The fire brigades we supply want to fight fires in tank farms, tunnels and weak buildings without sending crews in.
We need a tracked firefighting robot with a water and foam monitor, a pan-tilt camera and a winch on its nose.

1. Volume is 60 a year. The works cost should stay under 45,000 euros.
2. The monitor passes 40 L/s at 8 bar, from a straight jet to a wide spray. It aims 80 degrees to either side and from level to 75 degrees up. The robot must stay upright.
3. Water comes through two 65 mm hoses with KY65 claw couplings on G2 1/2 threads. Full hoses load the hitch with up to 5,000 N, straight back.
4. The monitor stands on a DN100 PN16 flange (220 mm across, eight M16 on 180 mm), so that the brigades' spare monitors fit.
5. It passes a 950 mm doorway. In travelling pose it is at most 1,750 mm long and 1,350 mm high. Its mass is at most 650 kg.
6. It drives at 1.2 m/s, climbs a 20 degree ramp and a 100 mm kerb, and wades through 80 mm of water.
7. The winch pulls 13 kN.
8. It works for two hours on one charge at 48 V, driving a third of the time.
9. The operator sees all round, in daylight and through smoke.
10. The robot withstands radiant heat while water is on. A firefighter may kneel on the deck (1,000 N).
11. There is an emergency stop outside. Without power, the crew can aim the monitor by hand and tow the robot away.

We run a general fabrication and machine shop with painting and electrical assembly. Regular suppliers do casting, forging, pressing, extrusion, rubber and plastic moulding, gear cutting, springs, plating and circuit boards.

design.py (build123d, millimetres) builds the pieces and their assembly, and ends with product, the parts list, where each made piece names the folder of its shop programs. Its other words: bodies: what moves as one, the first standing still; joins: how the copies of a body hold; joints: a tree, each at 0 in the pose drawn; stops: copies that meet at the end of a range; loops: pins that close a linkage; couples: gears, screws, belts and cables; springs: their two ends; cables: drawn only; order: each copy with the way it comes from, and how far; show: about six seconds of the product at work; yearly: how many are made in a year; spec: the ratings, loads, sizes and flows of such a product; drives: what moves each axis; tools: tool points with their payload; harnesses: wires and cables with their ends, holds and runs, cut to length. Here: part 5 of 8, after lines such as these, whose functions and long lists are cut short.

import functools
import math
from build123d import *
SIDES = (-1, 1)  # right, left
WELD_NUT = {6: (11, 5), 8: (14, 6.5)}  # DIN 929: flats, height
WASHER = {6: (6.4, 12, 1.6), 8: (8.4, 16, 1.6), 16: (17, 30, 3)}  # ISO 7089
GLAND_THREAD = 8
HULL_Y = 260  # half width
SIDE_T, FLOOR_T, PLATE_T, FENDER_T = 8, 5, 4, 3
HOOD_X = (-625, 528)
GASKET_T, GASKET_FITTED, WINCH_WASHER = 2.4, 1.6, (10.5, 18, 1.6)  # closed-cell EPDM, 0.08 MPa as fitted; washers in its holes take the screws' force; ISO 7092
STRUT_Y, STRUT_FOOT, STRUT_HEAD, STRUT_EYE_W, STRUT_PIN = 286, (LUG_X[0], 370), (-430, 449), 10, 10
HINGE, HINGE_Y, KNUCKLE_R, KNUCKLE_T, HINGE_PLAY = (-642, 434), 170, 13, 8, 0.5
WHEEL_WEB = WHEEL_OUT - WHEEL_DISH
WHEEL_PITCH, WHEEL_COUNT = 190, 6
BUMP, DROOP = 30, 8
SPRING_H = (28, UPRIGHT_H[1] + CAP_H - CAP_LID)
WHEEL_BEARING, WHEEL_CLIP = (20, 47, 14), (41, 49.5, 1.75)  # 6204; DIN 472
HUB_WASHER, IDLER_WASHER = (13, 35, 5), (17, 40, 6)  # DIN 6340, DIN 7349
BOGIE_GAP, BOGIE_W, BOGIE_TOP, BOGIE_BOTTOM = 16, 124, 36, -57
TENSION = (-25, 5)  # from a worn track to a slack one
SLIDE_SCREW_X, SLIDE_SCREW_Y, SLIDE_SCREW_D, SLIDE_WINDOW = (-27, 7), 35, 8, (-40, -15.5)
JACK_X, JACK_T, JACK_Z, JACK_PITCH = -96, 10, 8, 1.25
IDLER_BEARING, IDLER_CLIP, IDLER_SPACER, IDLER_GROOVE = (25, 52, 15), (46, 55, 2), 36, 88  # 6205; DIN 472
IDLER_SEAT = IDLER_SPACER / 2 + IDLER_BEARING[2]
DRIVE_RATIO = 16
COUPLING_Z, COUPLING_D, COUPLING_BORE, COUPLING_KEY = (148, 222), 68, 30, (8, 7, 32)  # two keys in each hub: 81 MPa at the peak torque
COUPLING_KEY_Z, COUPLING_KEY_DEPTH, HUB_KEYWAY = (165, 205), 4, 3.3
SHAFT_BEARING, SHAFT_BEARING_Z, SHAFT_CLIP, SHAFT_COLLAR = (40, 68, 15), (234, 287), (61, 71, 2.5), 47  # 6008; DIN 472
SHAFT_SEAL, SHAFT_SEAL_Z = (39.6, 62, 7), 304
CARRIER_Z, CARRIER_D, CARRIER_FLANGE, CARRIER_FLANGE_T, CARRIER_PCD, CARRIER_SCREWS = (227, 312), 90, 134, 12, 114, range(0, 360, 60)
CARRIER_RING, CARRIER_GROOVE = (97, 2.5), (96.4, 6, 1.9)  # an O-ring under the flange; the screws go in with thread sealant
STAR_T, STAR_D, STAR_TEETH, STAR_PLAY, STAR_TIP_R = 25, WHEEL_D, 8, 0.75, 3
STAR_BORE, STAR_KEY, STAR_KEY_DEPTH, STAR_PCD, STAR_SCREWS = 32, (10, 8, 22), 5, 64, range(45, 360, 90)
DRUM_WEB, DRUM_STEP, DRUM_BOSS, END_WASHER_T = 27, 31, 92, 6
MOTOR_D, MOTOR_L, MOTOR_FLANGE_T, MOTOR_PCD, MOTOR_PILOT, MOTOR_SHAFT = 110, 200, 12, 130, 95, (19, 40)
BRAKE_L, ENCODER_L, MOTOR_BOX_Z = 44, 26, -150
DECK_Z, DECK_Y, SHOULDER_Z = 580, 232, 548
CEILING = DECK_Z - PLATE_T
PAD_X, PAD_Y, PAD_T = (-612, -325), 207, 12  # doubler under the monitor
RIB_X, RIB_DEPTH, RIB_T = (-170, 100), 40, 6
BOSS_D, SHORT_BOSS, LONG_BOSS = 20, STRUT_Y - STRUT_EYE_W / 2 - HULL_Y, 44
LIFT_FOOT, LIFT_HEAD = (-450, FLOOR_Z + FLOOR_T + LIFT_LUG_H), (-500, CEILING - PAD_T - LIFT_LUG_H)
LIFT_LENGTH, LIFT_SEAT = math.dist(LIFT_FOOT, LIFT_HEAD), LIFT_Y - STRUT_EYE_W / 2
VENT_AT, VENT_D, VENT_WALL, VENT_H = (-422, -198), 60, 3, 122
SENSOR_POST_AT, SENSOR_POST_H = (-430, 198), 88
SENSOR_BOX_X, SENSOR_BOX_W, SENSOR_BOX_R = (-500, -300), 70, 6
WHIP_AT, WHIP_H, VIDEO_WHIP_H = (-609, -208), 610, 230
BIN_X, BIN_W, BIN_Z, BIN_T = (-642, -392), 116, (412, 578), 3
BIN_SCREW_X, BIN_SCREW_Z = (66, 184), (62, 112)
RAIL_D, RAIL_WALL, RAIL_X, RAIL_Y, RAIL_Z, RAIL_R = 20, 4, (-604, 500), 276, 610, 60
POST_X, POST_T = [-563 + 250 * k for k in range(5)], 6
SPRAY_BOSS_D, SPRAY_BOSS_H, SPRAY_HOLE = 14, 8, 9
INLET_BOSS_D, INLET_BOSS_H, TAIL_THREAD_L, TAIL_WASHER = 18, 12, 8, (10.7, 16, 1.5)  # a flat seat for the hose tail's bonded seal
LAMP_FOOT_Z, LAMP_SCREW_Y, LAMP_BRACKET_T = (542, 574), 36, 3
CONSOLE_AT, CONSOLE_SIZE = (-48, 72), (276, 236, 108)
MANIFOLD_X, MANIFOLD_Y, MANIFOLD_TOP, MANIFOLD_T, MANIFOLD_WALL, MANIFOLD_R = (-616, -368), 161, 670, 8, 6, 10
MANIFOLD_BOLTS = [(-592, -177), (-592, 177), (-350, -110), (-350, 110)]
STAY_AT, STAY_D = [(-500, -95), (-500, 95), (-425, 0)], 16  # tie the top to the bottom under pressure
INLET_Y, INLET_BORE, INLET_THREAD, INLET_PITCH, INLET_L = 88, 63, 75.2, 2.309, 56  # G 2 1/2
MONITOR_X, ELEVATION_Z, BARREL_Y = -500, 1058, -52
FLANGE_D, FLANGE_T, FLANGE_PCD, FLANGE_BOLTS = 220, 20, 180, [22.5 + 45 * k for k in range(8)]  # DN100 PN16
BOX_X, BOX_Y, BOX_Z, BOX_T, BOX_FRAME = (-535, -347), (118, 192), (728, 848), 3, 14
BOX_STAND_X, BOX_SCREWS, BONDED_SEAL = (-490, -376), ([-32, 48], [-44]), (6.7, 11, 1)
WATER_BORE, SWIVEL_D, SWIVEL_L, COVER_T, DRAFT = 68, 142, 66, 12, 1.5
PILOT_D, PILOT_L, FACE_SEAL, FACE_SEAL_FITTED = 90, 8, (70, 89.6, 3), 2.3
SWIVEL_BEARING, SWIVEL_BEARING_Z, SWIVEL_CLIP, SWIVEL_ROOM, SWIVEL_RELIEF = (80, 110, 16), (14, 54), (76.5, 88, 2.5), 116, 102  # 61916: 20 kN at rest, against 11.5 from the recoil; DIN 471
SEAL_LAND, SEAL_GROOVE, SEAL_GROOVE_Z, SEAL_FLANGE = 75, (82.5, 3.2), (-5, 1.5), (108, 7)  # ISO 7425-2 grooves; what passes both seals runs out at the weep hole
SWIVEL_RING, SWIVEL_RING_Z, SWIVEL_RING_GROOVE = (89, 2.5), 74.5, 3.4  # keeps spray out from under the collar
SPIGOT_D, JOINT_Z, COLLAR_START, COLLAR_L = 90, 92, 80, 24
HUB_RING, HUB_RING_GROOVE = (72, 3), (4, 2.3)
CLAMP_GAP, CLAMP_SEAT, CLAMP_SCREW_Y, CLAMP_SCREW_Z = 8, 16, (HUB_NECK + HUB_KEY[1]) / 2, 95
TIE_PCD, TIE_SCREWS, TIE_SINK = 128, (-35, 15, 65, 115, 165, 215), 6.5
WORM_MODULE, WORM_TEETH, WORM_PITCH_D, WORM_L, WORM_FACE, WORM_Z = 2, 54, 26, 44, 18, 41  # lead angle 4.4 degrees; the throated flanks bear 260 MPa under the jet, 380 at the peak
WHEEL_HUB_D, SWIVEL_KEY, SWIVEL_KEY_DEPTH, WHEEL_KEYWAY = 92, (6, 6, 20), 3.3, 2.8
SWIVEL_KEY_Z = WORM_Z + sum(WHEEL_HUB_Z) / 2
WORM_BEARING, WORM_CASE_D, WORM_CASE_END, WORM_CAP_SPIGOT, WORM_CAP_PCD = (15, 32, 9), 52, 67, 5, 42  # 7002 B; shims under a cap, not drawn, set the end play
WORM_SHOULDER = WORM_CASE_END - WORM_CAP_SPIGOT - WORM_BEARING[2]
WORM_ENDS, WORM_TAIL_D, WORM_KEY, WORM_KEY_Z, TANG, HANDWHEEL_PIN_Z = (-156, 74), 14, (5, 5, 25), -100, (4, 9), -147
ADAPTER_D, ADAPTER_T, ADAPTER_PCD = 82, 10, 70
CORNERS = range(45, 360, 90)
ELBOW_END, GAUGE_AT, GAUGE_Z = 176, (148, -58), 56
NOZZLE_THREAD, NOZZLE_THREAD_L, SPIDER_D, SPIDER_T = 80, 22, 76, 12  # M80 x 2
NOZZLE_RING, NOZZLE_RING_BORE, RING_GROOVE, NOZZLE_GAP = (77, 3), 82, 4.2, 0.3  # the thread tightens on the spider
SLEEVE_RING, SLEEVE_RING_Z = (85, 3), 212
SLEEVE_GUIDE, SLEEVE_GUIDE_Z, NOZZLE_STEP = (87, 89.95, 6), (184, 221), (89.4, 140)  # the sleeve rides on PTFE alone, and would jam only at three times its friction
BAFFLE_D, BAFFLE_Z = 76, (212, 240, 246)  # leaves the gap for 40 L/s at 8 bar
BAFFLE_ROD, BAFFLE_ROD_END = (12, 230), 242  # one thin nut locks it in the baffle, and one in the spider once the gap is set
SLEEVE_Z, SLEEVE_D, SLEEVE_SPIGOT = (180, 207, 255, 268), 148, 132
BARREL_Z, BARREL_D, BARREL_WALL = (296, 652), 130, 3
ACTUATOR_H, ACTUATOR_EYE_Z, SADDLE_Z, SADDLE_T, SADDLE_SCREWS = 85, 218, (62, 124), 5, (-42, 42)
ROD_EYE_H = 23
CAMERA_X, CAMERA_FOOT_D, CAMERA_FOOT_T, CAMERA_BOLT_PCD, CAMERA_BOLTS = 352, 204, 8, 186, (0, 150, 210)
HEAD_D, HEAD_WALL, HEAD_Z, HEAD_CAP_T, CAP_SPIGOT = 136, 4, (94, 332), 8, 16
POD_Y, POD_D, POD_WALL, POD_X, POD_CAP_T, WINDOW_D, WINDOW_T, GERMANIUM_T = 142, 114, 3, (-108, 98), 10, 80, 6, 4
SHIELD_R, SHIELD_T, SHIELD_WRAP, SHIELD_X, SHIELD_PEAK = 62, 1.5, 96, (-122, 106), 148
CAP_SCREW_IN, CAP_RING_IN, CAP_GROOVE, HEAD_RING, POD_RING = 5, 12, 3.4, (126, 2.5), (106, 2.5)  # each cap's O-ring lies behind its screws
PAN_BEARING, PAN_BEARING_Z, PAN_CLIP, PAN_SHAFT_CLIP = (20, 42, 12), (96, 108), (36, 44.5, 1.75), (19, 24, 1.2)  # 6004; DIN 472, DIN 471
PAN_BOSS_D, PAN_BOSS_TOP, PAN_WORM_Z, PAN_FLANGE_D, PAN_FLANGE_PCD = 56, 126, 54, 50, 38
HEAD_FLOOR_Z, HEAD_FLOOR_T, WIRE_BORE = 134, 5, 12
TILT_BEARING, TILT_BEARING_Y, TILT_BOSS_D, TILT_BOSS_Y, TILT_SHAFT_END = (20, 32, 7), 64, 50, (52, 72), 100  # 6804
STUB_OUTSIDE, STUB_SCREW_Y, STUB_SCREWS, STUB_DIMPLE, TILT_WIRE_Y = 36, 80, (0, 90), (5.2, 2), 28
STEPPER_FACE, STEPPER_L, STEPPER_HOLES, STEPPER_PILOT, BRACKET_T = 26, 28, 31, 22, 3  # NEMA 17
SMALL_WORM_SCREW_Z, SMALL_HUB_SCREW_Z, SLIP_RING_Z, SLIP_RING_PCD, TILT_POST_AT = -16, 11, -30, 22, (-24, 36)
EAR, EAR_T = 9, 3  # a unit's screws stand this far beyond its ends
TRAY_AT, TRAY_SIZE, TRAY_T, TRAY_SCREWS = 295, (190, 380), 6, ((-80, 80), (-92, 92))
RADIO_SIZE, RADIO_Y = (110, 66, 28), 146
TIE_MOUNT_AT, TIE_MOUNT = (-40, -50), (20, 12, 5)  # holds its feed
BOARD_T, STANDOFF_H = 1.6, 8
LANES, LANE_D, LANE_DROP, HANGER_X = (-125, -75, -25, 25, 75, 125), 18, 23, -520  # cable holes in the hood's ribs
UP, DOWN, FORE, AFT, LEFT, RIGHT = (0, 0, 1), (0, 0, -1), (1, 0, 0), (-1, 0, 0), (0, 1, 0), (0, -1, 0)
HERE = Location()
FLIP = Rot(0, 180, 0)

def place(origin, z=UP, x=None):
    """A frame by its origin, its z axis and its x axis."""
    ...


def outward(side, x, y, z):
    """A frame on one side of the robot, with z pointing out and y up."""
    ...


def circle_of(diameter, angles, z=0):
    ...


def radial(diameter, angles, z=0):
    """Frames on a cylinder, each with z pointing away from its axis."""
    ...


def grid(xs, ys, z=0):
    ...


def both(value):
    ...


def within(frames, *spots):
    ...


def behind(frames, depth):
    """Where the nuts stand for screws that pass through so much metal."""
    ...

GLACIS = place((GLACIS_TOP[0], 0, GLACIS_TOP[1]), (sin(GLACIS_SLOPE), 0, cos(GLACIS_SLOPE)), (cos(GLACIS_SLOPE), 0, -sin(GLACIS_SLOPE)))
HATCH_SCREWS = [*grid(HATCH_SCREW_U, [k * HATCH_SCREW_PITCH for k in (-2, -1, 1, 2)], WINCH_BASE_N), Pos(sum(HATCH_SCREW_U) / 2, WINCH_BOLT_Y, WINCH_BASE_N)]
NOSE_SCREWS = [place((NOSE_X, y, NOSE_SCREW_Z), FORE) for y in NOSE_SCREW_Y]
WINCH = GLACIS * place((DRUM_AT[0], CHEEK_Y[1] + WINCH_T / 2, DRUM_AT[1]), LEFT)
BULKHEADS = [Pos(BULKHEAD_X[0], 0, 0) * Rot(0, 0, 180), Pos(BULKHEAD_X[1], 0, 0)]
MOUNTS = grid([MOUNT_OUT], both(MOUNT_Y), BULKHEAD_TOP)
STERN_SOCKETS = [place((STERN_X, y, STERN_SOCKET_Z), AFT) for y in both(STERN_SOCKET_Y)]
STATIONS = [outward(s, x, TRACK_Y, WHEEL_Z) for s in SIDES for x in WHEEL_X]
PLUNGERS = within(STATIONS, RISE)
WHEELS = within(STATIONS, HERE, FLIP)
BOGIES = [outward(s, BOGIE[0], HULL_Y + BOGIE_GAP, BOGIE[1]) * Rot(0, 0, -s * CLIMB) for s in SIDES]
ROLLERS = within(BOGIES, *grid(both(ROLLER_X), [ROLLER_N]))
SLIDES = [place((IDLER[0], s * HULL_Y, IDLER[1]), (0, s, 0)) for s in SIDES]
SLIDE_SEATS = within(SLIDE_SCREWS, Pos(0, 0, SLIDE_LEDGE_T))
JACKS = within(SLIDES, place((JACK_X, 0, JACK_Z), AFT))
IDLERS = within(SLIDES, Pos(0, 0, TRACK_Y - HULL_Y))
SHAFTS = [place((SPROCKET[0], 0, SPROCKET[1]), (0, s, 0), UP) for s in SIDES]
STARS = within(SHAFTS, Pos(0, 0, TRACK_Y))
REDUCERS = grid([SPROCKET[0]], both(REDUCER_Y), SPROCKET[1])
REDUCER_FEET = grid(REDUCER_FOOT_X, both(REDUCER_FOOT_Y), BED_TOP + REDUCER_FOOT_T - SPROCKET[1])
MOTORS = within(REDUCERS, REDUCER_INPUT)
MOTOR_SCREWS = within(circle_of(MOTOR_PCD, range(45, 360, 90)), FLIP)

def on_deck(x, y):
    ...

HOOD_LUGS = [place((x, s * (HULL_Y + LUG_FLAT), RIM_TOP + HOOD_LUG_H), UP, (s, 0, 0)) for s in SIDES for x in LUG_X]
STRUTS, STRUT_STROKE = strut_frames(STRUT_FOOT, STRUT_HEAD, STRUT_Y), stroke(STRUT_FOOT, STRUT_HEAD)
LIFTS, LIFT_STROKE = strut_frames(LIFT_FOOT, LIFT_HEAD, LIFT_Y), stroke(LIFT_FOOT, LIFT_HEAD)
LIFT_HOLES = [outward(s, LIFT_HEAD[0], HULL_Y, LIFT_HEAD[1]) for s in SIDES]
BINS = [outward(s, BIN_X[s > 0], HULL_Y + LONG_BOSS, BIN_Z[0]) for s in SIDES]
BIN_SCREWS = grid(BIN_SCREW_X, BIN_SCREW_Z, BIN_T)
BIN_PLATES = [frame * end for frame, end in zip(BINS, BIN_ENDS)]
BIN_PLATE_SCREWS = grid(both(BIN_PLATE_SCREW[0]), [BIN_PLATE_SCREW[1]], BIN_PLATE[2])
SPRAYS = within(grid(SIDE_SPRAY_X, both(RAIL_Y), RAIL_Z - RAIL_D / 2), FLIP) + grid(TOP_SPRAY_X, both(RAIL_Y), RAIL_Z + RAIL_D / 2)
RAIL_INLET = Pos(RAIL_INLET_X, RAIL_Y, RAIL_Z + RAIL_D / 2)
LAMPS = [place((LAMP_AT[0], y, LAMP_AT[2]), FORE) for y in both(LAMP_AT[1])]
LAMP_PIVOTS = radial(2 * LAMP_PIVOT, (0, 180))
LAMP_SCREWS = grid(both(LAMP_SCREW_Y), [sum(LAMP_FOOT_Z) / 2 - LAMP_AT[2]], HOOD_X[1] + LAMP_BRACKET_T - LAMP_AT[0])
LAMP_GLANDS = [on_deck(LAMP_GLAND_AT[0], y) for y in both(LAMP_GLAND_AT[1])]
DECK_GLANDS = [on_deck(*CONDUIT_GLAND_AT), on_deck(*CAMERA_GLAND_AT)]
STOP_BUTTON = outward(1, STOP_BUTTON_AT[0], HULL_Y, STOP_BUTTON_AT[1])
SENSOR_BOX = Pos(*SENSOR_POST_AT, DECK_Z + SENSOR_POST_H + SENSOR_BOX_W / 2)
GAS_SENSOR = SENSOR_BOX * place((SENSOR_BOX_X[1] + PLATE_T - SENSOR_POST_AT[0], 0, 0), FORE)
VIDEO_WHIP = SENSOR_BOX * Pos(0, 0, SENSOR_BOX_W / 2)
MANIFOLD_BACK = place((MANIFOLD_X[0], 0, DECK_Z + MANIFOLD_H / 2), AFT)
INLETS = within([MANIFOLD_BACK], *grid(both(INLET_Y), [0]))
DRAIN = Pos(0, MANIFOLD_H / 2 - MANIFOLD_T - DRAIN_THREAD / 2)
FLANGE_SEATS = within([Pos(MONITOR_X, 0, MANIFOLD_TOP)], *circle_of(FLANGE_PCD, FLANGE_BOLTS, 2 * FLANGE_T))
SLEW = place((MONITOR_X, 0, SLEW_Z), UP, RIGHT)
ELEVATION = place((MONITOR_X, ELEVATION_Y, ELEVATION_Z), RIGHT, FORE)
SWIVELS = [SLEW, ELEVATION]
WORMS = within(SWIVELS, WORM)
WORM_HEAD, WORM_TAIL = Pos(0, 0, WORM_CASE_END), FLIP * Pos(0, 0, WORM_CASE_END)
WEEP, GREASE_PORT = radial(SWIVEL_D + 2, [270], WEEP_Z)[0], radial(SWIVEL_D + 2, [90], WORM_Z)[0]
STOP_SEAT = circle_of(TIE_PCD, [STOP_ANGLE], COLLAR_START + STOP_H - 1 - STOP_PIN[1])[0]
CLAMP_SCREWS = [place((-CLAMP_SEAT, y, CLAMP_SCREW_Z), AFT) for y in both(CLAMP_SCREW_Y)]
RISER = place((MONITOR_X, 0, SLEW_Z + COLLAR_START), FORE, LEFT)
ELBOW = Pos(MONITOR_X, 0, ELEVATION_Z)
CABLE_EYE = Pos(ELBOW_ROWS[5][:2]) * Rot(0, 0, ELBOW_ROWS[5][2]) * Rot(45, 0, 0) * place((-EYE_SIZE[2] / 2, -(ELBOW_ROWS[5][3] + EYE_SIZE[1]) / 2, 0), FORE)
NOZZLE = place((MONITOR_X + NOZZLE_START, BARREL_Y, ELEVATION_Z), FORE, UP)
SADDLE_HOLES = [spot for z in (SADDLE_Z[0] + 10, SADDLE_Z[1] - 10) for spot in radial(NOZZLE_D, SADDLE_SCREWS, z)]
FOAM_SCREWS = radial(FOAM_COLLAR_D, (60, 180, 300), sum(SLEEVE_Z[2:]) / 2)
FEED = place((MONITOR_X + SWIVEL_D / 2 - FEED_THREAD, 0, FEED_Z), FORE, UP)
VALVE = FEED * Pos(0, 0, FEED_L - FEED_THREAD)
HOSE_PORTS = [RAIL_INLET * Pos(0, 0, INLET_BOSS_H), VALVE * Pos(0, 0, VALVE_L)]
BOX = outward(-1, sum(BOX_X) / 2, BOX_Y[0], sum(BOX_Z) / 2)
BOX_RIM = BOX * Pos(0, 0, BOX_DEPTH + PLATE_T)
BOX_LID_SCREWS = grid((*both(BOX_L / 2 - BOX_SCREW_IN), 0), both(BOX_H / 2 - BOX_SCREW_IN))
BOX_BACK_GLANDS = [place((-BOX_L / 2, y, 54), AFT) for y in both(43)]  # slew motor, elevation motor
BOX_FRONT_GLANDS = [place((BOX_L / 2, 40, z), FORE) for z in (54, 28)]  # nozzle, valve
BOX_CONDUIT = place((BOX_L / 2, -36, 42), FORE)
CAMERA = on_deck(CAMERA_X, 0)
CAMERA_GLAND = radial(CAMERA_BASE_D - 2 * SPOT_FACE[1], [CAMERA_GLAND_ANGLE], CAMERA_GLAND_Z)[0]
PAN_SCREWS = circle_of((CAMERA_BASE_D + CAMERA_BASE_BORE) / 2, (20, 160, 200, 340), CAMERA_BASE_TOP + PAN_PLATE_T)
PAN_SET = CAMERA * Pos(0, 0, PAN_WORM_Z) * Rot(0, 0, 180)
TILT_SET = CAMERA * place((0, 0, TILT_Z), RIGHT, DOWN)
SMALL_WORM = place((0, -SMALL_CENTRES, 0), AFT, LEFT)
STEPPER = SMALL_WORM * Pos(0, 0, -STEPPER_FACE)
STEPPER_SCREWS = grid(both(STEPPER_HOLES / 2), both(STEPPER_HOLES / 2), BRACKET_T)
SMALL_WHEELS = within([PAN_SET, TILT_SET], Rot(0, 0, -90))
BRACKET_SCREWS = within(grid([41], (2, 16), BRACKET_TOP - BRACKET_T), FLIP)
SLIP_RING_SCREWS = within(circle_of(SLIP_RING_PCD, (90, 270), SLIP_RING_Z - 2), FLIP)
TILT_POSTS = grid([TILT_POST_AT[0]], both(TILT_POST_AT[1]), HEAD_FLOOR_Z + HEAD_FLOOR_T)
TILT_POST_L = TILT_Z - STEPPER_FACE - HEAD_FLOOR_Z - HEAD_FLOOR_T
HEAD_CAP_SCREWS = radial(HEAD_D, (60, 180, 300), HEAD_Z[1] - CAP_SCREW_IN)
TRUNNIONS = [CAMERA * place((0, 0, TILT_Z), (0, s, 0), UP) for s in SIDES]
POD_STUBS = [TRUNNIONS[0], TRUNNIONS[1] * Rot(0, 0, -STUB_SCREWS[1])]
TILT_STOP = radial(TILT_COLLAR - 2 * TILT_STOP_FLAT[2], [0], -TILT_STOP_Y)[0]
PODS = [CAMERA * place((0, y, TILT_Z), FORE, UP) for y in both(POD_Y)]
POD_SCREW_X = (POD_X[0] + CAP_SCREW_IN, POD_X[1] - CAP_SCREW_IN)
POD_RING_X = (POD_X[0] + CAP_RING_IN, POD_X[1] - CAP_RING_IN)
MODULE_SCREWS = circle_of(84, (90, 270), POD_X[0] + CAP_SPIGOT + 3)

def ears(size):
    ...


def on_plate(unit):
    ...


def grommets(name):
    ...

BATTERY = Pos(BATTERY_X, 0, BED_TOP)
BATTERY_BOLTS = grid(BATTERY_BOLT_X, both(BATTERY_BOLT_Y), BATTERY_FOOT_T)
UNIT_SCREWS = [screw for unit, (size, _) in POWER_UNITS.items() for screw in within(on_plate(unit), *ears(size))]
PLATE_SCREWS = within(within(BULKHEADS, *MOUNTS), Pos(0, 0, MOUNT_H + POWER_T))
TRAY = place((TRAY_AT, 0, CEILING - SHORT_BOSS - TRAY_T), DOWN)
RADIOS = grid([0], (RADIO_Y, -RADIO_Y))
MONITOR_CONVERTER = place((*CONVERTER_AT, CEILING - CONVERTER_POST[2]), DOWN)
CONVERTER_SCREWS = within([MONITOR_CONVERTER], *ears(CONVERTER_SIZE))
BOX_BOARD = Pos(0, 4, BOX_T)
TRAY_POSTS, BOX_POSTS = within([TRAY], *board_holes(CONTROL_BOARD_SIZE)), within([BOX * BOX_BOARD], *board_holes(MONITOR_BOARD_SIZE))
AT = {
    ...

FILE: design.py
    "Wheel circlip": within(STATIONS, Pos(0, 0, -WHEEL_CLIP[2] / 2)),
    "Wheel bearing outer": within(WHEELS, Pos(0, 0, WHEEL_CLIP[2] / 2)),
    "Wheel bearing inner": within(WHEELS, Pos(0, 0, WHEEL_CLIP[2] / 2)),
    "Wheel axle": STATIONS,
    "Road wheel": WHEELS,
    "Hub washer": within(WHEELS, Pos(0, 0, WHEEL_WEB)),
    "Hub nut": within(WHEELS, Pos(0, 0, WHEEL_WEB + HUB_WASHER[2])),
    "Bogie spacer": within(BOGIES, Pos(0, 0, -BOGIE_GAP)),
    "Bogie frame": BOGIES,
    "Bogie stub": within(BOGIES, Pos(0, 0, -BOGIE_GAP)),
    "Bogie roller": ROLLERS,
    "Roller bolt": within(ROLLERS, Pos(0, 0, PLATE_T)),
    "Roller nut": within(ROLLERS, FLIP),
    # Idlers
    "Idler slide": SLIDES,
    "Slide washer": within(SLIDES, *SLIDE_SEATS),
    "Slide screw": within(within(SLIDES, *SLIDE_SEATS), Pos(0, 0, WASHER[SLIDE_SCREW_D][2])),
    "Jack block": JACKS,
    "Jack screw": JACKS,
    "Jack nut": behind(JACKS, JACK_T),
    "Idler stub": IDLERS,
    "Idler wheel": IDLERS,
    "Idler spacer": within(IDLERS, Pos(0, 0, -IDLER_SPACER / 2)),
    "Idler bearing outer": within(IDLERS, Pos(0, 0, -IDLER_SEAT), Pos(0, 0, IDLER_SPACER / 2)),
    "Idler bearing inner": within(IDLERS, Pos(0, 0, -IDLER_SEAT), Pos(0, 0, IDLER_SPACER / 2)),
    "Idler circlip": within(IDLERS, Pos(0, 0, IDLER_SEAT)),
    "Idler washer": within(IDLERS, Pos(0, 0, IDLER_SEAT)),
    "Idler nut": within(IDLERS, Pos(0, 0, IDLER_SEAT + IDLER_WASHER[2])),
    # Track drives
    "Sprocket star": STARS,
    "Sprocket drum": within(STARS, HERE, FLIP),
    "Drum screw": within(within(STARS, HERE, FLIP), *circle_of(STAR_PCD, STAR_SCREWS, DRUM_WEB)),
    "End washer": within(STARS, Pos(0, 0, STAR_T / 2)),
    "End bolt": within(STARS, Pos(0, 0, STAR_T / 2 + END_WASHER_T)),
    "Star key": within(within(STARS, HERE, FLIP), place((STAR_BORE / 2 - STAR_KEY_DEPTH, 0, 0), FORE, UP)),
    "Drive shaft": SHAFTS,
    "Shaft carrier": SHAFTS,
    "Carrier ring": within(SHAFTS, Pos(0, 0, HULL_Y + CARRIER_GROOVE[2] / 2)),
    "Carrier screw": within(SHAFTS, *circle_of(CARRIER_PCD, CARRIER_SCREWS, HULL_Y + CARRIER_FLANGE_T)),
    "Shaft bearing outer": within(SHAFTS, *[Pos(0, 0, z) for z in SHAFT_BEARING_Z]),

    "Shaft bearing inner": within(SHAFTS, *[Pos(0, 0, z) for z in SHAFT_BEARING_Z]),
    "Shaft circlip": within(SHAFTS, Pos(0, 0, SHAFT_BEARING_Z[0] - SHAFT_CLIP[2])),
    "Shaft seal": within(SHAFTS, Pos(0, 0, SHAFT_SEAL_Z)),
    "Coupling": within(SHAFTS, Pos(0, 0, COUPLING_Z[0]), Pos(0, 0, COUPLING_Z[1]) * Rot(180, 0, 0)),
    "Coupling disc": within(SHAFTS, Pos(0, 0, sum(COUPLING_Z) / 2)),
    "Coupling key": within(SHAFTS, *[place((s * (COUPLING_BORE / 2 - COUPLING_KEY_DEPTH), 0, z), (s, 0, 0), UP) for z in COUPLING_KEY_Z for s in SIDES]),
    "Reducer case": REDUCERS,
    "Reducer output": SHAFTS,
    "Reducer pinion": MOTORS,
    "Reducer bolt": within(REDUCERS, *REDUCER_FEET),
    "Motor stator": MOTORS,
    "Motor rotor": MOTORS,
    "Motor brake": within(MOTORS, Pos(0, 0, -MOTOR_L)),
    "Motor encoder": within(MOTORS, Pos(0, 0, -MOTOR_L - BRAKE_L)),
    "Motor screw": within(within(MOTORS, Pos(0, 0, -MOTOR_FLANGE_T)), *MOTOR_SCREWS),
    # Hood
    "Hood": [HERE],
    "Hood front": [Pos(HOOD_X[1] - PLATE_T, 0, 0)],
    "Hood back": [Pos(HOOD_X[0], 0, 0)],
    "Hood rib": grid(RIB_X, [0]),
    "Cable hanger": [Pos(HANGER_X, 0, -PAD_T)],
    "Monitor pad": [Pos(0, 0, CEILING)],
    "Hood lug": HOOD_LUGS,
    "Hood nut": behind(within(LAMPS, *LAMP_SCREWS), LAMP_BRACKET_T + PLATE_T) + behind(within([CAMERA], *circle_of(CAMERA_BOLT_PCD, CAMERA_BOLTS)), PLATE_T),
    "Hood bolt": HOOD_LUGS,
    "Hood knuckle": grid([0], both(HINGE_Y)),
    "Hinge bolt": [outward(s, HINGE[0], HINGE_Y + 1.5 * KNUCKLE_T + HINGE_PLAY, HINGE[1]) for s in SIDES],
    "Hinge nut": [outward(s, HINGE[0], HINGE_Y - 1.5 * KNUCKLE_T - HINGE_PLAY, HINGE[1]) * FLIP for s in SIDES],
    "Short boss": [outward(s, STRUT_HEAD[0], HULL_Y, STRUT_HEAD[1]) for s in SIDES] + within([TRAY], *grid(*TRAY_SCREWS, -TRAY_T - SHORT_BOSS)),
    "Long boss": within(BINS, *grid(BIN_SCREW_X, BIN_SCREW_Z, -LONG_BOSS)),
    "Converter post": behind(CONVERTER_SCREWS, EAR_T),
    "Tie mount": [place((*TIE_MOUNT_AT, CEILING), DOWN)],
    "Strut tube": STRUTS,
    "Strut guide": STRUTS,
    "Strut rod": STRUTS,
    "Strut screw": [outward(s, x, STRUT_Y - STRUT_EYE_W / 2, z) for x, z in (STRUT_FOOT, STRUT_HEAD) for s in SIDES],
    "Lift lug": [outward(s, x, LIFT_SEAT, z) * Rot(0, 0, turn) for (x, z), turn in ((LIFT_FOOT, 0), (LIFT_HEAD, 180)) for s in SIDES],
    "Lift boss": behind(LIFT_HOLES, PLATE_T),
    "Lift rod": LIFTS,
    "Lift tube": LIFTS,
    "Lift foot screw": [outward(s, LIFT_FOOT[0], LIFT_SEAT, LIFT_FOOT[1]) for s in SIDES],
    "Lift head screw": within(LIFT_HOLES, Pos(0, 0, LIFT_SEAT - HULL_Y)),
    "Vent pipe": [on_deck(*VENT_AT)],
    "Vent cap": [on_deck(*VENT_AT) * Pos(0, 0, VENT_H)],
    "Sensor post": [on_deck(*SENSOR_POST_AT)],
    "Sensor box": [SENSOR_BOX],
    "Sensor box back": [SENSOR_BOX * place((SENSOR_BOX_X[0] - PLATE_T - SENSOR_POST_AT[0], 0, 0), AFT)],
    "Sensor box front": [GAS_SENSOR],
    "Gas sensor": [GAS_SENSOR],
    "Control antenna": [on_deck(*WHIP_AT)],
    "Video antenna": [VIDEO_WHIP],
    "Bin shell": BINS,
    "Bin back": BINS,
    "Bin front": within(BINS, Pos(0, 0, BIN_W - BIN_T)),
    "Bin screw": within(BINS, *BIN_SCREWS),
    "Bin plate": BIN_PLATES,
    "Bin plate screw": within(BIN_PLATES, *BIN_PLATE_SCREWS),
    "Sprinkler rail": [HERE],
    "Rail post": [place((x, 0, 0), UP, (s, 0, 0)) for s in SIDES for x in POST_X],
    "Spray boss": SPRAYS,
    "Inlet boss": [RAIL_INLET],
    "Spray nozzle": within(SPRAYS, Pos(0, 0, SPRAY_BOSS_H)),
    "Rail plug": [place((RAIL_X[0], y, RAIL_Z), AFT) for y in both(RAIL_Y)],
    "Hose tail seal": HOSE_PORTS,
    "Hose tail": within(HOSE_PORTS, Pos(0, 0, TAIL_WASHER[2])),
    "Lamp bracket": LAMPS,
    "Lamp bracket screw": within(LAMPS, *LAMP_SCREWS),
    "Lamp": LAMPS,
    "Lamp glass": LAMPS,
    "Lamp screw": within(LAMPS, *within(LAMP_PIVOTS, Pos(0, 0, LAMP_BRACKET_T))),
    "Console": [on_deck(*CONSOLE_AT)],
    # Manifold and monitor box
    "Manifold bottom": [on_deck(0, 0)],
    "Manifold wall": [Pos(0, 0, DECK_Z + MANIFOLD_T)],
    "Manifold stay": [Pos(*at, DECK_Z + MANIFOLD_T) for at in STAY_AT],
    "Manifold top": [Pos(0, 0, MANIFOLD_TOP)],
    "Manifold back": [MANIFOLD_BACK],
    "Manifold flange": [Pos(MONITOR_X, 0, MANIFOLD_TOP)],
    "Manifold bolt": [Pos(*at, DECK_Z + MANIFOLD_T) for at in MANIFOLD_BOLTS],
    "Inlet nipple": INLETS,
    "Hose coupling": within(INLETS, Pos(0, 0, INLET_L)),
    "Drain valve": [MANIFOLD_BACK * DRAIN],
    "Flange gasket": [Pos(MONITOR_X, 0, MANIFOLD_TOP + FLANGE_T)],
    "Monitor base": [SLEW],
    "Flange washer": FLANGE_SEATS,
    "Flange bolt": within(FLANGE_SEATS, Pos(0, 0, WASHER[16][2])),
    "Feed pipe": [FEED],
    "Spray valve": [VALVE],
    "Valve coil": [VALVE],
    "Box stand": [BOX],
    "Box shell": [BOX],
    "Box back": [BOX],
    "Box front": [BOX],
    "Box frame": [BOX_RIM],
    "Box gasket": [BOX_RIM * Pos(0, 0, GASKET_T)],
    "Box lid washer": within([BOX_RIM], *BOX_LID_SCREWS),
    "Box lid": [BOX_RIM * Pos(0, 0, BOX_T + GASKET_FITTED)],
    "Box lid screw": within([BOX_RIM * Pos(0, 0, BOX_T + GASKET_FITTED)], *BOX_LID_SCREWS),
    "Box screw seal": within([BOX], *grid(*BOX_SCREWS, BOX_T)),
    "Box screw": within([BOX], *grid(*BOX_SCREWS, BOX_T + BONDED_SEAL[2])),
    # Swivels
    "Swivel housing": SWIVELS,
    "Swivel cover": SWIVELS,
    "Swivel spindle": within(SWIVELS, Rot(0, 0, -90)),
    "Tie screw": within(SWIVELS, *circle_of(TIE_PCD, TIE_SCREWS, SWIVEL_L + COVER_T - TIE_SINK)),
    "Face seal": within(SWIVELS, Pos(0, 0, -PILOT_L - FACE_SEAL_FITTED)),
    "Swivel ring": within(SWIVELS, Pos(0, 0, SWIVEL_RING_Z)),
    "Seal carrier": SWIVELS,
    "Rotary seal": within(SWIVELS, *[Pos(0, 0, z + 0.1) for z in SEAL_GROOVE_Z]),
    "Grease nipple": within(SWIVELS, GREASE_PORT),
    "Stop pin": within(SWIVELS, STOP_SEAT),
    "Swivel bearing outer": within(SWIVELS, *[Pos(0, 0, z) for z in SWIVEL_BEARING_Z]),
    "Swivel bearing inner": within(SWIVELS, *[Pos(0, 0, z) for z in SWIVEL_BEARING_Z]),
    "Swivel circlip": within(SWIVELS, Pos(0, 0, SWIVEL_BEARING_Z[0] - SWIVEL_CLIP[2])),
    "Swivel key": within(SWIVELS, place((0, SWIVEL_KEY_DEPTH - SWIVEL_BEARING[0] / 2, SWIVEL_KEY_Z), RIGHT, UP)),
    "Worm wheel": within(SWIVELS, Pos(0, 0, WORM_Z) * Rot(0, 0, -90)),
    "Worm shaft": WORMS,
    "Worm bearing outer": within(within(WORMS, HERE, FLIP), Pos(0, 0, WORM_SHOULDER)),
    "Worm bearing inner": within(within(WORMS, HERE, FLIP), Pos(0, 0, WORM_SHOULDER)),
    "Worm tail tube": [WORMS[0] * WORM_TAIL],
    "Tail seal": [WORMS[0] * WORM_TAIL],
    "Worm end cap": [WORMS[1] * WORM_HEAD],
    "Worm cap screw": within([WORMS[0] * WORM_TAIL, WORMS[1] * WORM_HEAD], *circle_of(WORM_CAP_PCD, CORNERS, ADAPTER_T)),
    "Motor adapter": [WORMS[0] * WORM_HEAD],
    "Adapter screw": within([WORMS[0] * WORM_HEAD], *circle_of(WORM_CAP_PCD, CORNERS, ADAPTER_T - 4.5)),
    "Slew motor": [WORMS[0] * WORM_HEAD * Pos(0, 0, ADAPTER_T)],
    "Slew motor shaft": [WORMS[0] * WORM_HEAD * Pos(0, 0, ADAPTER_T)],
    "Slew motor screw": within([WORMS[0] * WORM_HEAD], *circle_of(ADAPTER_PCD, CORNERS, ADAPTER_T + 5)),
    "Elevation motor": [WORMS[1] * WORM_TAIL],
    "Elevation motor hub": [WORMS[1] * WORM_TAIL],
    "Elevation motor screw": within([WORMS[1] * WORM_TAIL], *circle_of(WORM_CAP_PCD, CORNERS, 64)),
    "Worm key": [WORMS[1] * place((WORM_TAIL_D / 2 - 3, 0, WORM_KEY_Z), FORE, UP)],
    "Handwheel": within(WORMS, Pos(0, 0, HANDWHEEL_PIN_Z) * FLIP),
    "Handwheel pin": within(WORMS, place((-12, 0, HANDWHEEL_PIN_Z), FORE)),
    # Waterways and nozzle
    "Riser": [RISER],
    "Elbow": [ELBOW],
    "Hub ring": within(SWIVELS, Pos(0, 0, JOINT_Z - HUB_RING_GROOVE[1] / 2)),
    "Hub clamp": SWIVELS,
    "Slew clamp cap": [SLEW],
    "Elevation clamp cap": [ELEVATION],
    "Hub key": within(SWIVELS, *grid([0], both(CLAMP_SCREW_Y), CLAMP_SCREW_Z)),
    "Clamp screw": within(SWIVELS, *CLAMP_SCREWS),
    "Cable eye": [ELBOW * CABLE_EYE],
    "Pressure gauge": [ELBOW * Pos(*GAUGE_AT, GAUGE_Z)],
    "Outlet nipple": [NOZZLE],
    "Nozzle ring": [NOZZLE * Pos(0, 0, RING_GROOVE / 2 - NOZZLE_GAP)],
    "Nozzle body": [NOZZLE],
    "Spider": [NOZZLE * Pos(0, 0, NOZZLE_THREAD_L)],
    "Baffle rod": [NOZZLE * Pos(0, 0, BAFFLE_ROD_END)],
    "Baffle nut": [NOZZLE * Pos(0, 0, z) * FLIP for z in (BAFFLE_Z[0], NOZZLE_THREAD_L)],
    "Baffle": [NOZZLE],
    "Sleeve ring": [NOZZLE * Pos(0, 0, SLEEVE_RING_Z + RING_GROOVE / 2)],
    "Sleeve guide": [NOZZLE * Pos(0, 0, z) * Rot(0, 0, 90) for z in SLEEVE_GUIDE_Z],
    "Pattern sleeve": [NOZZLE],
    "Foam collar": [NOZZLE],
    "Foam barrel": [NOZZLE * Pos(0, 0, BARREL_Z[0])],
    "Foam screw": within([NOZZLE], *FOAM_SCREWS),
    "Nozzle actuator": [NOZZLE],
    "Nozzle actuator rod": [NOZZLE],
    "Saddle screw": within([NOZZLE], *within(SADDLE_HOLES, Pos(0, 0, SADDLE_T))),
    "Sleeve screw": within([NOZZLE], *radial(SLEEVE_D + 2 * ROD_EYE_H, [0], ACTUATOR_EYE_Z)),
    # Camera
    "Camera foot": [CAMERA],
    "Camera base": [CAMERA],
    "Camera bolt": within([CAMERA], *circle_of(CAMERA_BOLT_PCD, CAMERA_BOLTS, CAMERA_FOOT_T)),
    "Pan plate": [CAMERA],
    "Pan plate screw": within([CAMERA], *PAN_SCREWS),
    "Pan bearing outer": [CAMERA * Pos(0, 0, z) for z in PAN_BEARING_Z],
    "Pan bearing inner": [CAMERA * Pos(0, 0, z) for z in PAN_BEARING_Z],
    "Pan circlip": [CAMERA * Pos(0, 0, PAN_BEARING_Z[1] + PAN_BEARING[2])],
    "Spindle circlip": [CAMERA * Pos(0, 0, PAN_BEARING_Z[0] - PAN_SHAFT_CLIP[2])],
    "Pan spindle": [CAMERA],
    "Pan bracket": [PAN_SET],
    "Pan bracket screw": within([PAN_SET], *BRACKET_SCREWS),
    "Slip ring": [PAN_SET],
    "Slip ring rotor": [PAN_SET],
    "Slip ring screw": within([PAN_SET], *SLIP_RING_SCREWS),
    "Camera wheel": SMALL_WHEELS,
    "Camera wheel screw": within(SMALL_WHEELS, *radial(31, [270], SMALL_HUB_SCREW_Z)),
    "Camera worm": within([PAN_SET, TILT_SET], SMALL_WORM),
    "Camera worm screw": within(within([PAN_SET, TILT_SET], SMALL_WORM), *radial(12, [180], SMALL_WORM_SCREW_Z)),
    "Stepper": within([PAN_SET, TILT_SET], STEPPER),
    "Stepper shaft": within([PAN_SET, TILT_SET], STEPPER),
    "Stepper screw": within(within([PAN_SET, TILT_SET], STEPPER), *STEPPER_SCREWS),
    "Head tube": [CAMERA],
    "Head floor": [CAMERA],
    "Head floor screw": within([CAMERA], *circle_of(PAN_FLANGE_PCD, CORNERS, HEAD_FLOOR_Z + HEAD_FLOOR_T)),
    "Head cap": [CAMERA],
    "Head ring": [CAMERA * Pos(0, 0, HEAD_Z[1] - CAP_RING_IN)],
    "Head cap screw": within([CAMERA], *HEAD_CAP_SCREWS),
    "Tilt boss": TRUNNIONS,
    "Tilt bearing outer": within(TRUNNIONS, Pos(0, 0, TILT_BEARING_Y)),
    "Tilt bearing inner": within(TRUNNIONS, Pos(0, 0, TILT_BEARING_Y)),
    "Tilt shaft": TRUNNIONS[:1],
    "Tilt stop screw": [TRUNNIONS[0] * TILT_STOP],
    "Tilt plate": [CAMERA],
    "Tilt post": within([CAMERA], *TILT_POSTS),
    "Tilt post screw": within([CAMERA], *within(TILT_POSTS, Pos(0, 0, TILT_POST_L + BRACKET_T))),
    "Pod stub": POD_STUBS,
    "Pod stub screw": within(POD_STUBS, *radial(STUB_OUTSIDE, STUB_SCREWS, STUB_SCREW_Y)),
    "Pod tube": [PODS[0] * Rot(0, 0, 180), PODS[1]],
    "Pod back": PODS,
    "Pod bezel": PODS,
    "Pod ring": within(PODS, *[Pos(0, 0, x) for x in POD_RING_X]),
    "Pod window": PODS[:1],
    "Thermal window": PODS[1:],
    "Pod screw": within(PODS, *[spot for x in POD_SCREW_X for spot in radial(POD_D, [180], x)]),
    "Zoom camera": PODS[:1],
    "Thermal imager": PODS[1:],
    "Module screw": within(PODS, *MODULE_SCREWS),
    "Right sunshield": PODS[:1],
    "Left sunshield": PODS[1:],
    "Shield spacer": within(PODS, *[spot for x in POD_SCREW_X for spot in radial(POD_D, [0], x)]),
    "Shield screw": within(PODS, *[spot for x in POD_SCREW_X for spot in radial(2 * (SHIELD_R + SHIELD_T), [0], x)]),
    # Electrics
    "Battery": [BATTERY],
    "Battery bolt": within([BATTERY], *BATTERY_BOLTS),
    "Rubber mount": within(BULKHEADS, *MOUNTS),
    "Power plate": [HERE],
    "Plate screw": PLATE_SCREWS,
    "Main fuse": on_plate("Main fuse"),
    "Main contactor": on_plate("Main contactor"),
    "Distributor": on_plate("Distributor"),
    "Converter": on_plate("Converter"),
    "Track driver": on_plate("Track driver"),
    "Winch contactor": on_plate("Winch contactor"),
    "Unit screw": UNIT_SCREWS,
    "Key switch": STERN_SOCKETS[:1],
    "Charge socket": STERN_SOCKETS[1:],
    "Stop button": [STOP_BUTTON],
    "Panel nut": [*within(STERN_SOCKETS, Pos(0, 0, -FLOOR_T) * FLIP), STOP_BUTTON * Pos(0, 0, -PLATE_T) * FLIP],
    "Radio tray": [TRAY],
    "Tray screw": within([TRAY], *grid(*TRAY_SCREWS)),
    "Data radio": [TRAY * RADIOS[0]],
    "Video radio": [TRAY * RADIOS[1]],
    "Radio screw": within([TRAY], *within(RADIOS, *ears(RADIO_SIZE))),
    "Monitor converter": [MONITOR_CONVERTER],
    "Converter screw": CONVERTER_SCREWS,
    "Control board": [TRAY * Pos(0, 0, STANDOFF_H)],
    "Monitor board": [BOX * BOX_BOARD * Pos(0, 0, STANDOFF_H)],
    "Standoff": TRAY_POSTS,
    "Weld bush": BOX_POSTS,
    "Board screw": within(TRAY_POSTS + BOX_POSTS, Pos(0, 0, STANDOFF_H + BOARD_T)),
    "Thin grommet": grommets("Thin grommet"),
    "Lead grommet": grommets("Lead grommet"),
    "Power grommet": grommets("Power grommet"),
    "Trunk grommet": grommets("Trunk grommet"),
    "Conduit gland": [DECK_GLANDS[0], BOX * BOX_CONDUIT],
    "Camera gland": [DECK_GLANDS[1], CAMERA * CAMERA_GLAND],
    "Small gland": [*LAMP_GLANDS, *within([BOX], *BOX_BACK_GLANDS, *BOX_FRONT_GLANDS)],
}


# ---------------------------------------------------------------- Bodies, joins, joints and the order of assembly
# Screws without a lock nut are set with medium thread locker, which also seals those whose holes open into the hull, a box or the water.
STEEL, STRONG_STEEL, SHAFT_STEEL, STAINLESS, ALUMINIUM, SHEET_ALUMINIUM = "mild steel S235", "structural steel S355", "steel C45", "stainless steel 304", "aluminium 6061-T6", "aluminium 5052-H32"
RED, BLACK, ANODISED, POLISHED, ZINC = "#f01a18 paint", "#1c1c1e paint", "#1e1e20 anodised aluminium", "polished stainless steel", "zinc steel"
BODIES, JOINS, JOINTS, STOPS, COUPLES, LOOPS, SPRINGS, DRIVES, HARNESSES = {"hull": []}, [], [], [], [], [], [], [], []


def copies(shape, piece):
    return [spot * shape for spot in AT[piece]]


def made(folder, material, finish, **more):
    return {"folder": folder, "material": material, "finish": finish, **more}


def bought(name, material, finish, grams, **more):
    return {"bought": name, "material": material, "finish": finish, "grams": grams, **more}


def point(frame, x=0, y=0, z=0):
    return [round(v, 3) for v in (frame * Pos(x, y, z)).position]


def way(frame, local=UP):
    return [round(v, 6) for v in (frame * Pos(local)).position - frame.position]


def thread(male, d, pitch, depth, *places):
    return [{"male": male, "d": d, "pitch": pitch, "from": point(p), "to": point(p, z=-depth)} for p in places or [HERE]]


def gland(d):
    return bought(f"brass cable gland M{d} x 1.5, IP68", "brass", "nickel", 2 * d, threads=thread(True, d, 1.5, GLAND_THREAD))


def parallel_key(size, grams):
    return bought("parallel key DIN 6885 A {} x {} x {}".format(*size), SHAFT_STEEL, "steel", grams)


def weld_nut(d):
    return bought(f"hexagon weld nut DIN 929 M{d}", STEEL, RED, d - 3, threads=thread(False, d, {6: 1, 8: 1.25}[d], WELD_NUT[d][1], FLIP))


def names(*pieces, n=0, of=1):
    """The copies of these pieces in the n-th of several like sub-assemblies."""
    return [f"{p}-{k + 1}" for p in pieces for k in range(n * len(AT[p]) // of, (n + 1) * len(AT[p]) // of)]


def frame_of(copy):
    piece, _, number = copy.rpartition("-")
    return AT[piece][int(number) - 1]


def join(how, host, *pieces):
    """Joins each copy of the pieces to the copy of the host in the same sub-assembly."""
    for piece in pieces:
        a, b = names(piece), names(host)
        count = max(len(a), len(b))
        JOINS.extend([a[k * len(a) // count], b[k * len(b) // count], how] for k in range(count))


def joint(name, kind, on, frame, parts, **more):
    """A body of these copies that moves along or about the frame's z axis."""
    BODIES[name] = parts
    JOINTS.append({"name": name, "type": kind, "on": on, "moves": name, "at": point(frame), "axis": way(frame), **more})

def fit(*pieces, n=0, of=1, along=UP, travel=60, then=None):
    """Steps that bring each copy in along one of its own axes; then is the rest of its way out."""
    steps = {}
    for piece in pieces:
        for copy in names(piece, n=n, of=of):
            steps.setdefault((piece, tuple(way(frame_of(copy), along))), []).append(copy)
    return [step for (_, direction), parts in steps.items() for step in put(parts, direction, travel, then)]


def put(parts, direction, travel=60, then=None):
    if then:
        return [{"put": parts, "path": [[travel * v for v in direction], list(then)]}]
    return [{"put": parts, "from": list(direction), "travel": travel}]


def fit_unit(fixed, moving, *numbers, along=UP, travel=60):
    """The two halves of a bought bearing or motor go in together."""
    return [step for k in numbers or [0] for step in put([f"{fixed}-{k + 1}", f"{moving}-{k + 1}"], way(AT[fixed][k], along), travel)]


def bench(name, steps, *path):
    """A sub-assembly that is built aside and then brought in; the path leads from its place outward."""
    return [{"group": name, "steps": [{"put": steps[0]["put"]}, *steps[1:]] if "put" in steps[0] else steps}, {"put": ["@" + name], "path": [list(move) for move in path]}]


def move(frame, x=0, y=0, z=0):
    return way(frame, (x, y, z))

# Hull: MIG welded in a jig, then blasted and painted
WINCH_UNIT = "electric winch 13 kN: gear motor 48 V 700 W, planetary gearbox 153:1, load brake, 12 m of wire rope"
join("weld", "Hull floor", "Hull side", "Stern plate", "Bulkhead", "Reducer bed", "Battery rail", "Ballast bar", "Tow eye", "Winch web")
join("weld", "Winch web", "Reducer bed", "Winch pad")
join("weld", "Hull side", "Stern plate", "Glacis", "Fender", "Coaming", "Track beam", "Jack block", "Bogie spacer", "Skid tab")
join("weld", "Coaming", "Stern plate", "Glacis", "Hull rim", "Hull lug", "Strut post")
join("weld", "Stern plate", "Hull knuckle", "Hull rim")
join("weld", "Glacis", "Fender", "Winch bar", "Winch pad", "Hull rim", "Hull floor")
join("weld", "Bogie stub", "Bogie spacer", "Bogie frame")
join("glue", "Hull rim", "Hood seal")
JOINS += [["Coaming-1", "Winch bar-1", "weld"], ["Tow eye-2", "Hitch pin-1", "rests"]]
JOINS += [[a, b, "weld"] for a in names("Bulkhead") for b in names("Hull side")]
JOINS += [[host, nut, "weld"] for host, nut in zip(sorted(2 * names("Bulkhead")) + len(HATCH_SCREWS + NOSE_SCREWS) * names("Glacis"), names("Weld nut"))]
ORDER = [{"put": ["Hull floor-1"]}, *fit("Reducer bed", "Winch web", "Battery rail", "Ballast bar", "Bulkhead", travel=320), *put(names("Lift lug", of=2), UP), *put(names("Weld nut")[:4], DOWN, 10, (0, 500, 0)), *fit("Stern plate", "Tow eye", along=AFT)]
for n, s in enumerate(SIDES):
    for piece in ("Hull side", "Coaming", "Track beam", "Skid tab", "Jack block", "Fender", "Hull lug", "Strut post", "Bogie spacer", "Bogie stub", "Bogie frame"):
        ORDER += put(names(piece, n=n, of=2), (0, s, 0), 200)
ORDER += [*bench("glacis", [*fit("Glacis", "Winch bar", "Winch pad", along=DOWN), *put(names("Weld nut")[4:-4], way(GLACIS, DOWN)), *put(names("Weld nut")[-4:], AFT)], move(GLACIS, z=200)),
          *fit("Hull rim", travel=200), *fit("Hull knuckle", along=AFT), *fit("Hood seal", "Nose screw", "Bilge drain"), *fit("Hitch pin", travel=90)]

# Winch
join("weld", "Winch base", "Winch cheek", "Motor cheek")
join("press", "Winch cheek", "Drum bush")
join("rests", "Glacis", "Winch hook")  # it hangs on the rope's eye
joint("winch", "hinge", "hull", WINCH, names("Winch drum", "Winch shaft"))
DRIVES.append({"joint": "winch", "by": ["Winch motor-1", "Winch shaft-1"], "rated": 330, "peak": 420, "speed": 75, "brake": True})
WINCH_STEPS = [*fit("Hatch gasket", "Hatch washer", "Winch washer", "Hatch cover", "Hatch screw", "Winch gland"),
               *bench("winch", [*fit("Winch base", "Winch cheek", "Motor cheek"), *fit("Winch motor", travel=100), *fit("Winch screw", travel=30),
                                *put(["Winch drum-1"], way(GLACIS), 150), *fit("Winch shaft", "Drum bush", along=DOWN, travel=300), *fit("Fairlead", along=FORE), *fit("Fairlead screw", "Cheek screw", travel=30)], move(GLACIS, z=200)),
               *fit("Winch bolt")]

# An Oldham coupling takes up what the welded hull leaves between each reducer and its shaft
HARD_ANODISED = "#38383a anodised aluminium"
REDUCER_UNIT = "bevel-helical reducer 16:1, foot mounted, 200 N m, shaft 30 mm with two keyseats"
COUPLING_UNIT = "Oldham coupling 68 x 74, steel hubs and bronze disc, bores 30 with two keyways, 200 N m, offset 2 mm, 1 degree"
MOTOR_UNIT = "brushless servo motor 110 frame, 48 V 1800 W, 3000 rpm, 5.7 N m, with 24 V spring-applied brake 12 N m, hand release and encoder"
HANDS = ("right", "left")
join("press", "Shaft carrier", "Shaft bearing outer", "Shaft seal")
join("press", "Drive shaft", "Shaft bearing inner")
for n, (s, hand) in enumerate(zip(SIDES, HANDS)):
    one, k, out = dict(n=n, of=2), n + 1, (0, 200 * s, 0)
    joint(f"{hand} sprocket", "hinge", "hull", place(point(STARS[n]), LEFT),
          names("Drive shaft", "Shaft bearing inner", "Sprocket star", "Sprocket drum", "Drum screw", "End washer", "End bolt", "Star key", "Coupling", "Coupling disc", "Coupling key", "Reducer output", **one))
    joint(f"{hand} rotor", "hinge", "hull", MOTORS[n], names("Motor rotor", "Reducer pinion", **one))
    COUPLES.append({"follows": f"{hand} rotor", "drive": f"{hand} sprocket", "ratio": s * DRIVE_RATIO, "between": [f"Reducer pinion-{k}", f"Reducer output-{k}"], "unit": True})
    DRIVES.append({"joint": f"{hand} sprocket", "by": [f"Motor stator-{k}", f"Motor rotor-{k}"], "rated": 87, "peak": 175, "speed": 1125, "brake": True})
    ORDER += [*bench(f"{hand} reducer", [{"put": names("Reducer case", "Reducer output", "Reducer pinion", **one)}, *fit("Coupling key", n=2 * n, of=4), *put(names("Coupling", "Coupling disc", **one), (0, s, 0))], (-280, 0, 0), (0, 0, 400)),
              *fit("Reducer bolt", **one, travel=300),
              {"put": names("Motor stator", "Motor rotor", "Motor brake", "Motor encoder", **one), "path": [[-98, 0, 0], [0, 0, 400]]}, {"put": names("Motor screw", **one), "path": [[-290, 0, 0], [0, 0, 400]]},
              *bench(f"{hand} shaft", [*fit("Shaft carrier", **one),
                                       *bench(f"{hand} journal", [*fit("Drive shaft", **one), *fit_unit("Shaft bearing outer", "Shaft bearing inner", 2 * n, along=DOWN, travel=90),
                                                                  *fit_unit("Shaft bearing outer", "Shaft bearing inner", 2 * n + 1, travel=90)], (0, -200 * s, 0)),
                                       *fit("Shaft circlip", "Carrier ring", **one, along=DOWN, travel=80), *fit("Shaft seal", "Star key", **one, travel=70), *fit("Coupling key", n=2 * n + 1, of=4)], out),
              *fit("Carrier screw", **one),
              *bench(f"{hand} sprocket", fit("Sprocket star", "Sprocket drum", "Drum screw", **one), out), *fit("End washer", "End bolt", **one)]

# Suspension
join("press", "Upright", "Plunger bush", "Plunger wiper")
join("glue", "Upright", "Guide key")  # retaining compound, which also seals the window
join("press", "Plunger", "Wheel bearing outer")
join("press", "Wheel axle", "Wheel bearing inner")
join("glue", "Spring cap", "Bump ring")


def runs_on_track(name, wheel, n):
    COUPLES.append({"follows": name, "drive": f"{HANDS[n]} sprocket", "between": [wheel, f"Sprocket star-{n + 1}"], "belt": f"Track-{n + 1}"})


for n, (station, plunger) in enumerate(zip(STATIONS, PLUNGERS)):
    one, k, side = dict(n=n, of=len(STATIONS)), n + 1, n // WHEEL_COUNT
    joint(f"plunger {k}", "slide", "hull", plunger, names("Plunger", "Wheel spring", "Wheel circlip", "Wheel bearing outer", **one), range=[-DROOP, BUMP])
    joint(f"wheel {k}", "hinge", f"plunger {k}", place(point(station), LEFT), names("Wheel axle", "Wheel bearing inner", "Road wheel", "Hub washer", "Hub nut", **one))
    runs_on_track(f"wheel {k}", f"Road wheel-{2 * n + 1}", side)
    STOPS += [{"joint": f"plunger {k}", "at": BUMP, "between": [f"Plunger-{k}", f"Bump ring-{k}"]}, {"joint": f"plunger {k}", "at": -DROOP, "between": [f"Plunger-{k}", f"Guide key-{k}"]}]
    SPRINGS.append({"copy": f"Wheel spring-{k}", "from": ["hull", point(plunger, z=SPRING_H[1])], "to": [f"plunger {k}", point(plunger, z=SPRING_H[0])]})
    ORDER += [*bench(f"suspension {k}", [*fit("Plunger", "Wheel circlip", "Wheel axle", **one, travel=80), *fit_unit("Wheel bearing outer", "Wheel bearing inner", 2 * n, 2 * n + 1),
                                         *bench(f"upright {k}", [*fit("Upright", **one), *put([f"Plunger bush-{2 * k}"], UP), *put([f"Plunger bush-{2 * k - 1}"], DOWN), *fit("Plunger wiper", **one, along=DOWN)], (0, 0, 100)),
                                         *fit("Guide key", **one, along=DOWN), *fit("Wheel spring", **one, travel=160),
                                         *bench(f"cap {k}", [*fit("Spring cap", **one), *fit("Bump ring", **one, along=DOWN)], (0, 0, 40)),
                                         *fit("Road wheel", "Hub washer", "Hub nut", **one)], move(station, z=200)),
              *fit("Upright screw", **one)]

# Bogies, idlers and tracks
# The jack screw sets the track; its nut then locks it to the block, and four bolts clamp the slide with 60 kN, which holds 9 kN of pull and 980 N m
join("overmould", "Track", "Track cord")
join("weld", "Idler slide", "Idler stub")
join("press", "Idler wheel", "Idler bearing outer")
for n, (s, hand) in enumerate(zip(SIDES, HANDS)):
    one, k, out = dict(n=n, of=2), n + 1, (0, 200 * s, 0)
    for roller in names("Bogie roller", **one):
        joint(roller.lower(), "hinge", "hull", place(point(frame_of(roller), z=BOGIE_W / 2), LEFT), [roller])
        runs_on_track(roller.lower(), roller, n)
    eased = {lock.lower(): 180 for lock in names("Slide screw", "Jack nut", **one)}
    for bolt in names("Slide screw", **one):
        joint(bolt.lower(), "screw", "hull", frame_of(bolt), [bolt], pitch=JACK_PITCH, range=[0, 360])
    joint(f"{hand} jack", "hinge", "hull", JACKS[n], names("Jack screw", **one), range=[360 * mm / JACK_PITCH for mm in TENSION], after=eased, holds_by=names("Jack nut", "Jack block", **one))
    joint(f"jack nut-{k}", "screw", f"{hand} jack", AT["Jack nut"][n], names("Jack nut", **one), pitch=JACK_PITCH, range=[0, 360])
    joint(f"{hand} tensioner", "slide", "hull", JACKS[n] * FLIP, names("Idler slide", "Idler stub", "Idler bearing inner", "Idler spacer", "Idler washer", "Idler nut", **one), range=list(TENSION),
          after=eased, holds_by=[f"Slide washer-{4 * k}", f"Idler slide-{k}"])
    joint(f"{hand} idler", "hinge", f"{hand} tensioner", place(point(IDLERS[n]), LEFT), names("Idler wheel", "Idler bearing outer", "Idler circlip", **one))
    COUPLES.append({"follows": f"{hand} tensioner", "drive": f"{hand} jack", "ratio": JACK_PITCH / 360, "between": [f"Idler slide-{k}", f"Jack screw-{k}"]})
    runs_on_track(f"{hand} idler", f"Idler wheel-{k}", n)
    STOPS += [{"joint": f"{hand} tensioner", "at": end, "between": [f"Idler slide-{k}", f"Slide screw-{4 * n + screw}"]} for end, screw in zip(TENSION, (3, 1))]
    ORDER += [*fit("Bogie roller", "Roller nut", **one, along=RIGHT), *fit("Roller bolt", **one, travel=150),
              *bench(f"{hand} slide", fit("Idler slide", "Idler stub", **one), out), *fit("Slide washer", "Slide screw", **one), *put([f"Jack nut-{k}"], (0, s, 0)), *fit("Jack screw", **one),
              *bench(f"{hand} idler", [*fit("Idler wheel", **one), *fit_unit("Idler bearing outer", "Idler bearing inner", 2 * n, travel=110), *fit("Idler spacer", **one, travel=100),
                                       *fit_unit("Idler bearing outer", "Idler bearing inner", 2 * n + 1), *fit("Idler circlip", **one)], out),
              *fit("Idler washer", "Idler nut", **one), *put([f"Skid rail-{k}"], (0, s, 0), 120), *fit("Skid screw", **one, travel=30, then=out),
              *[{"put": [copy], "in_place": "wound"} for copy in names("Track cord", "Track", **one)]]  # endless: hooked over the idler and slid on with the outer wheels and drum off
ORDER += [*WINCH_STEPS, *put(["Winch hook-1"], way(GLACIS))]

# Hood: welded and painted, equipped on the bench, then hung on its hinges
# Shut, the hood weighs 700 N m about its hinge. One hand starts it at the front rail; it rises by itself from about 12 degrees, and the oil in the inner springs lets it down slowly
STRUT_UNIT = "gas spring with eyes 10/22, 300 N, with a safety catch when fully out"
LIFT_UNIT = "gas spring with eyes 14/28, 1500 N, oil-damped both ways"
LAMP_UNIT = "LED work lamp 24 V 20 W, IP67"
HOOD_FITTINGS = ("Hood front", "Hood back", "Hood rib", "Monitor pad", "Hood lug", "Short boss", "Long boss", "Converter post", "Tie mount", "Lift boss", "Vent pipe", "Sensor post", "Rail post")
join("weld", "Hood", *HOOD_FITTINGS)
join("weld", "Monitor pad", "Cable hanger")
JOINS += [[host, lug, "weld"] for host, lug in zip(2 * names("Hull floor") + 2 * names("Monitor pad"), names("Lift lug"))]
join("weld", "Hood back", "Hood knuckle")
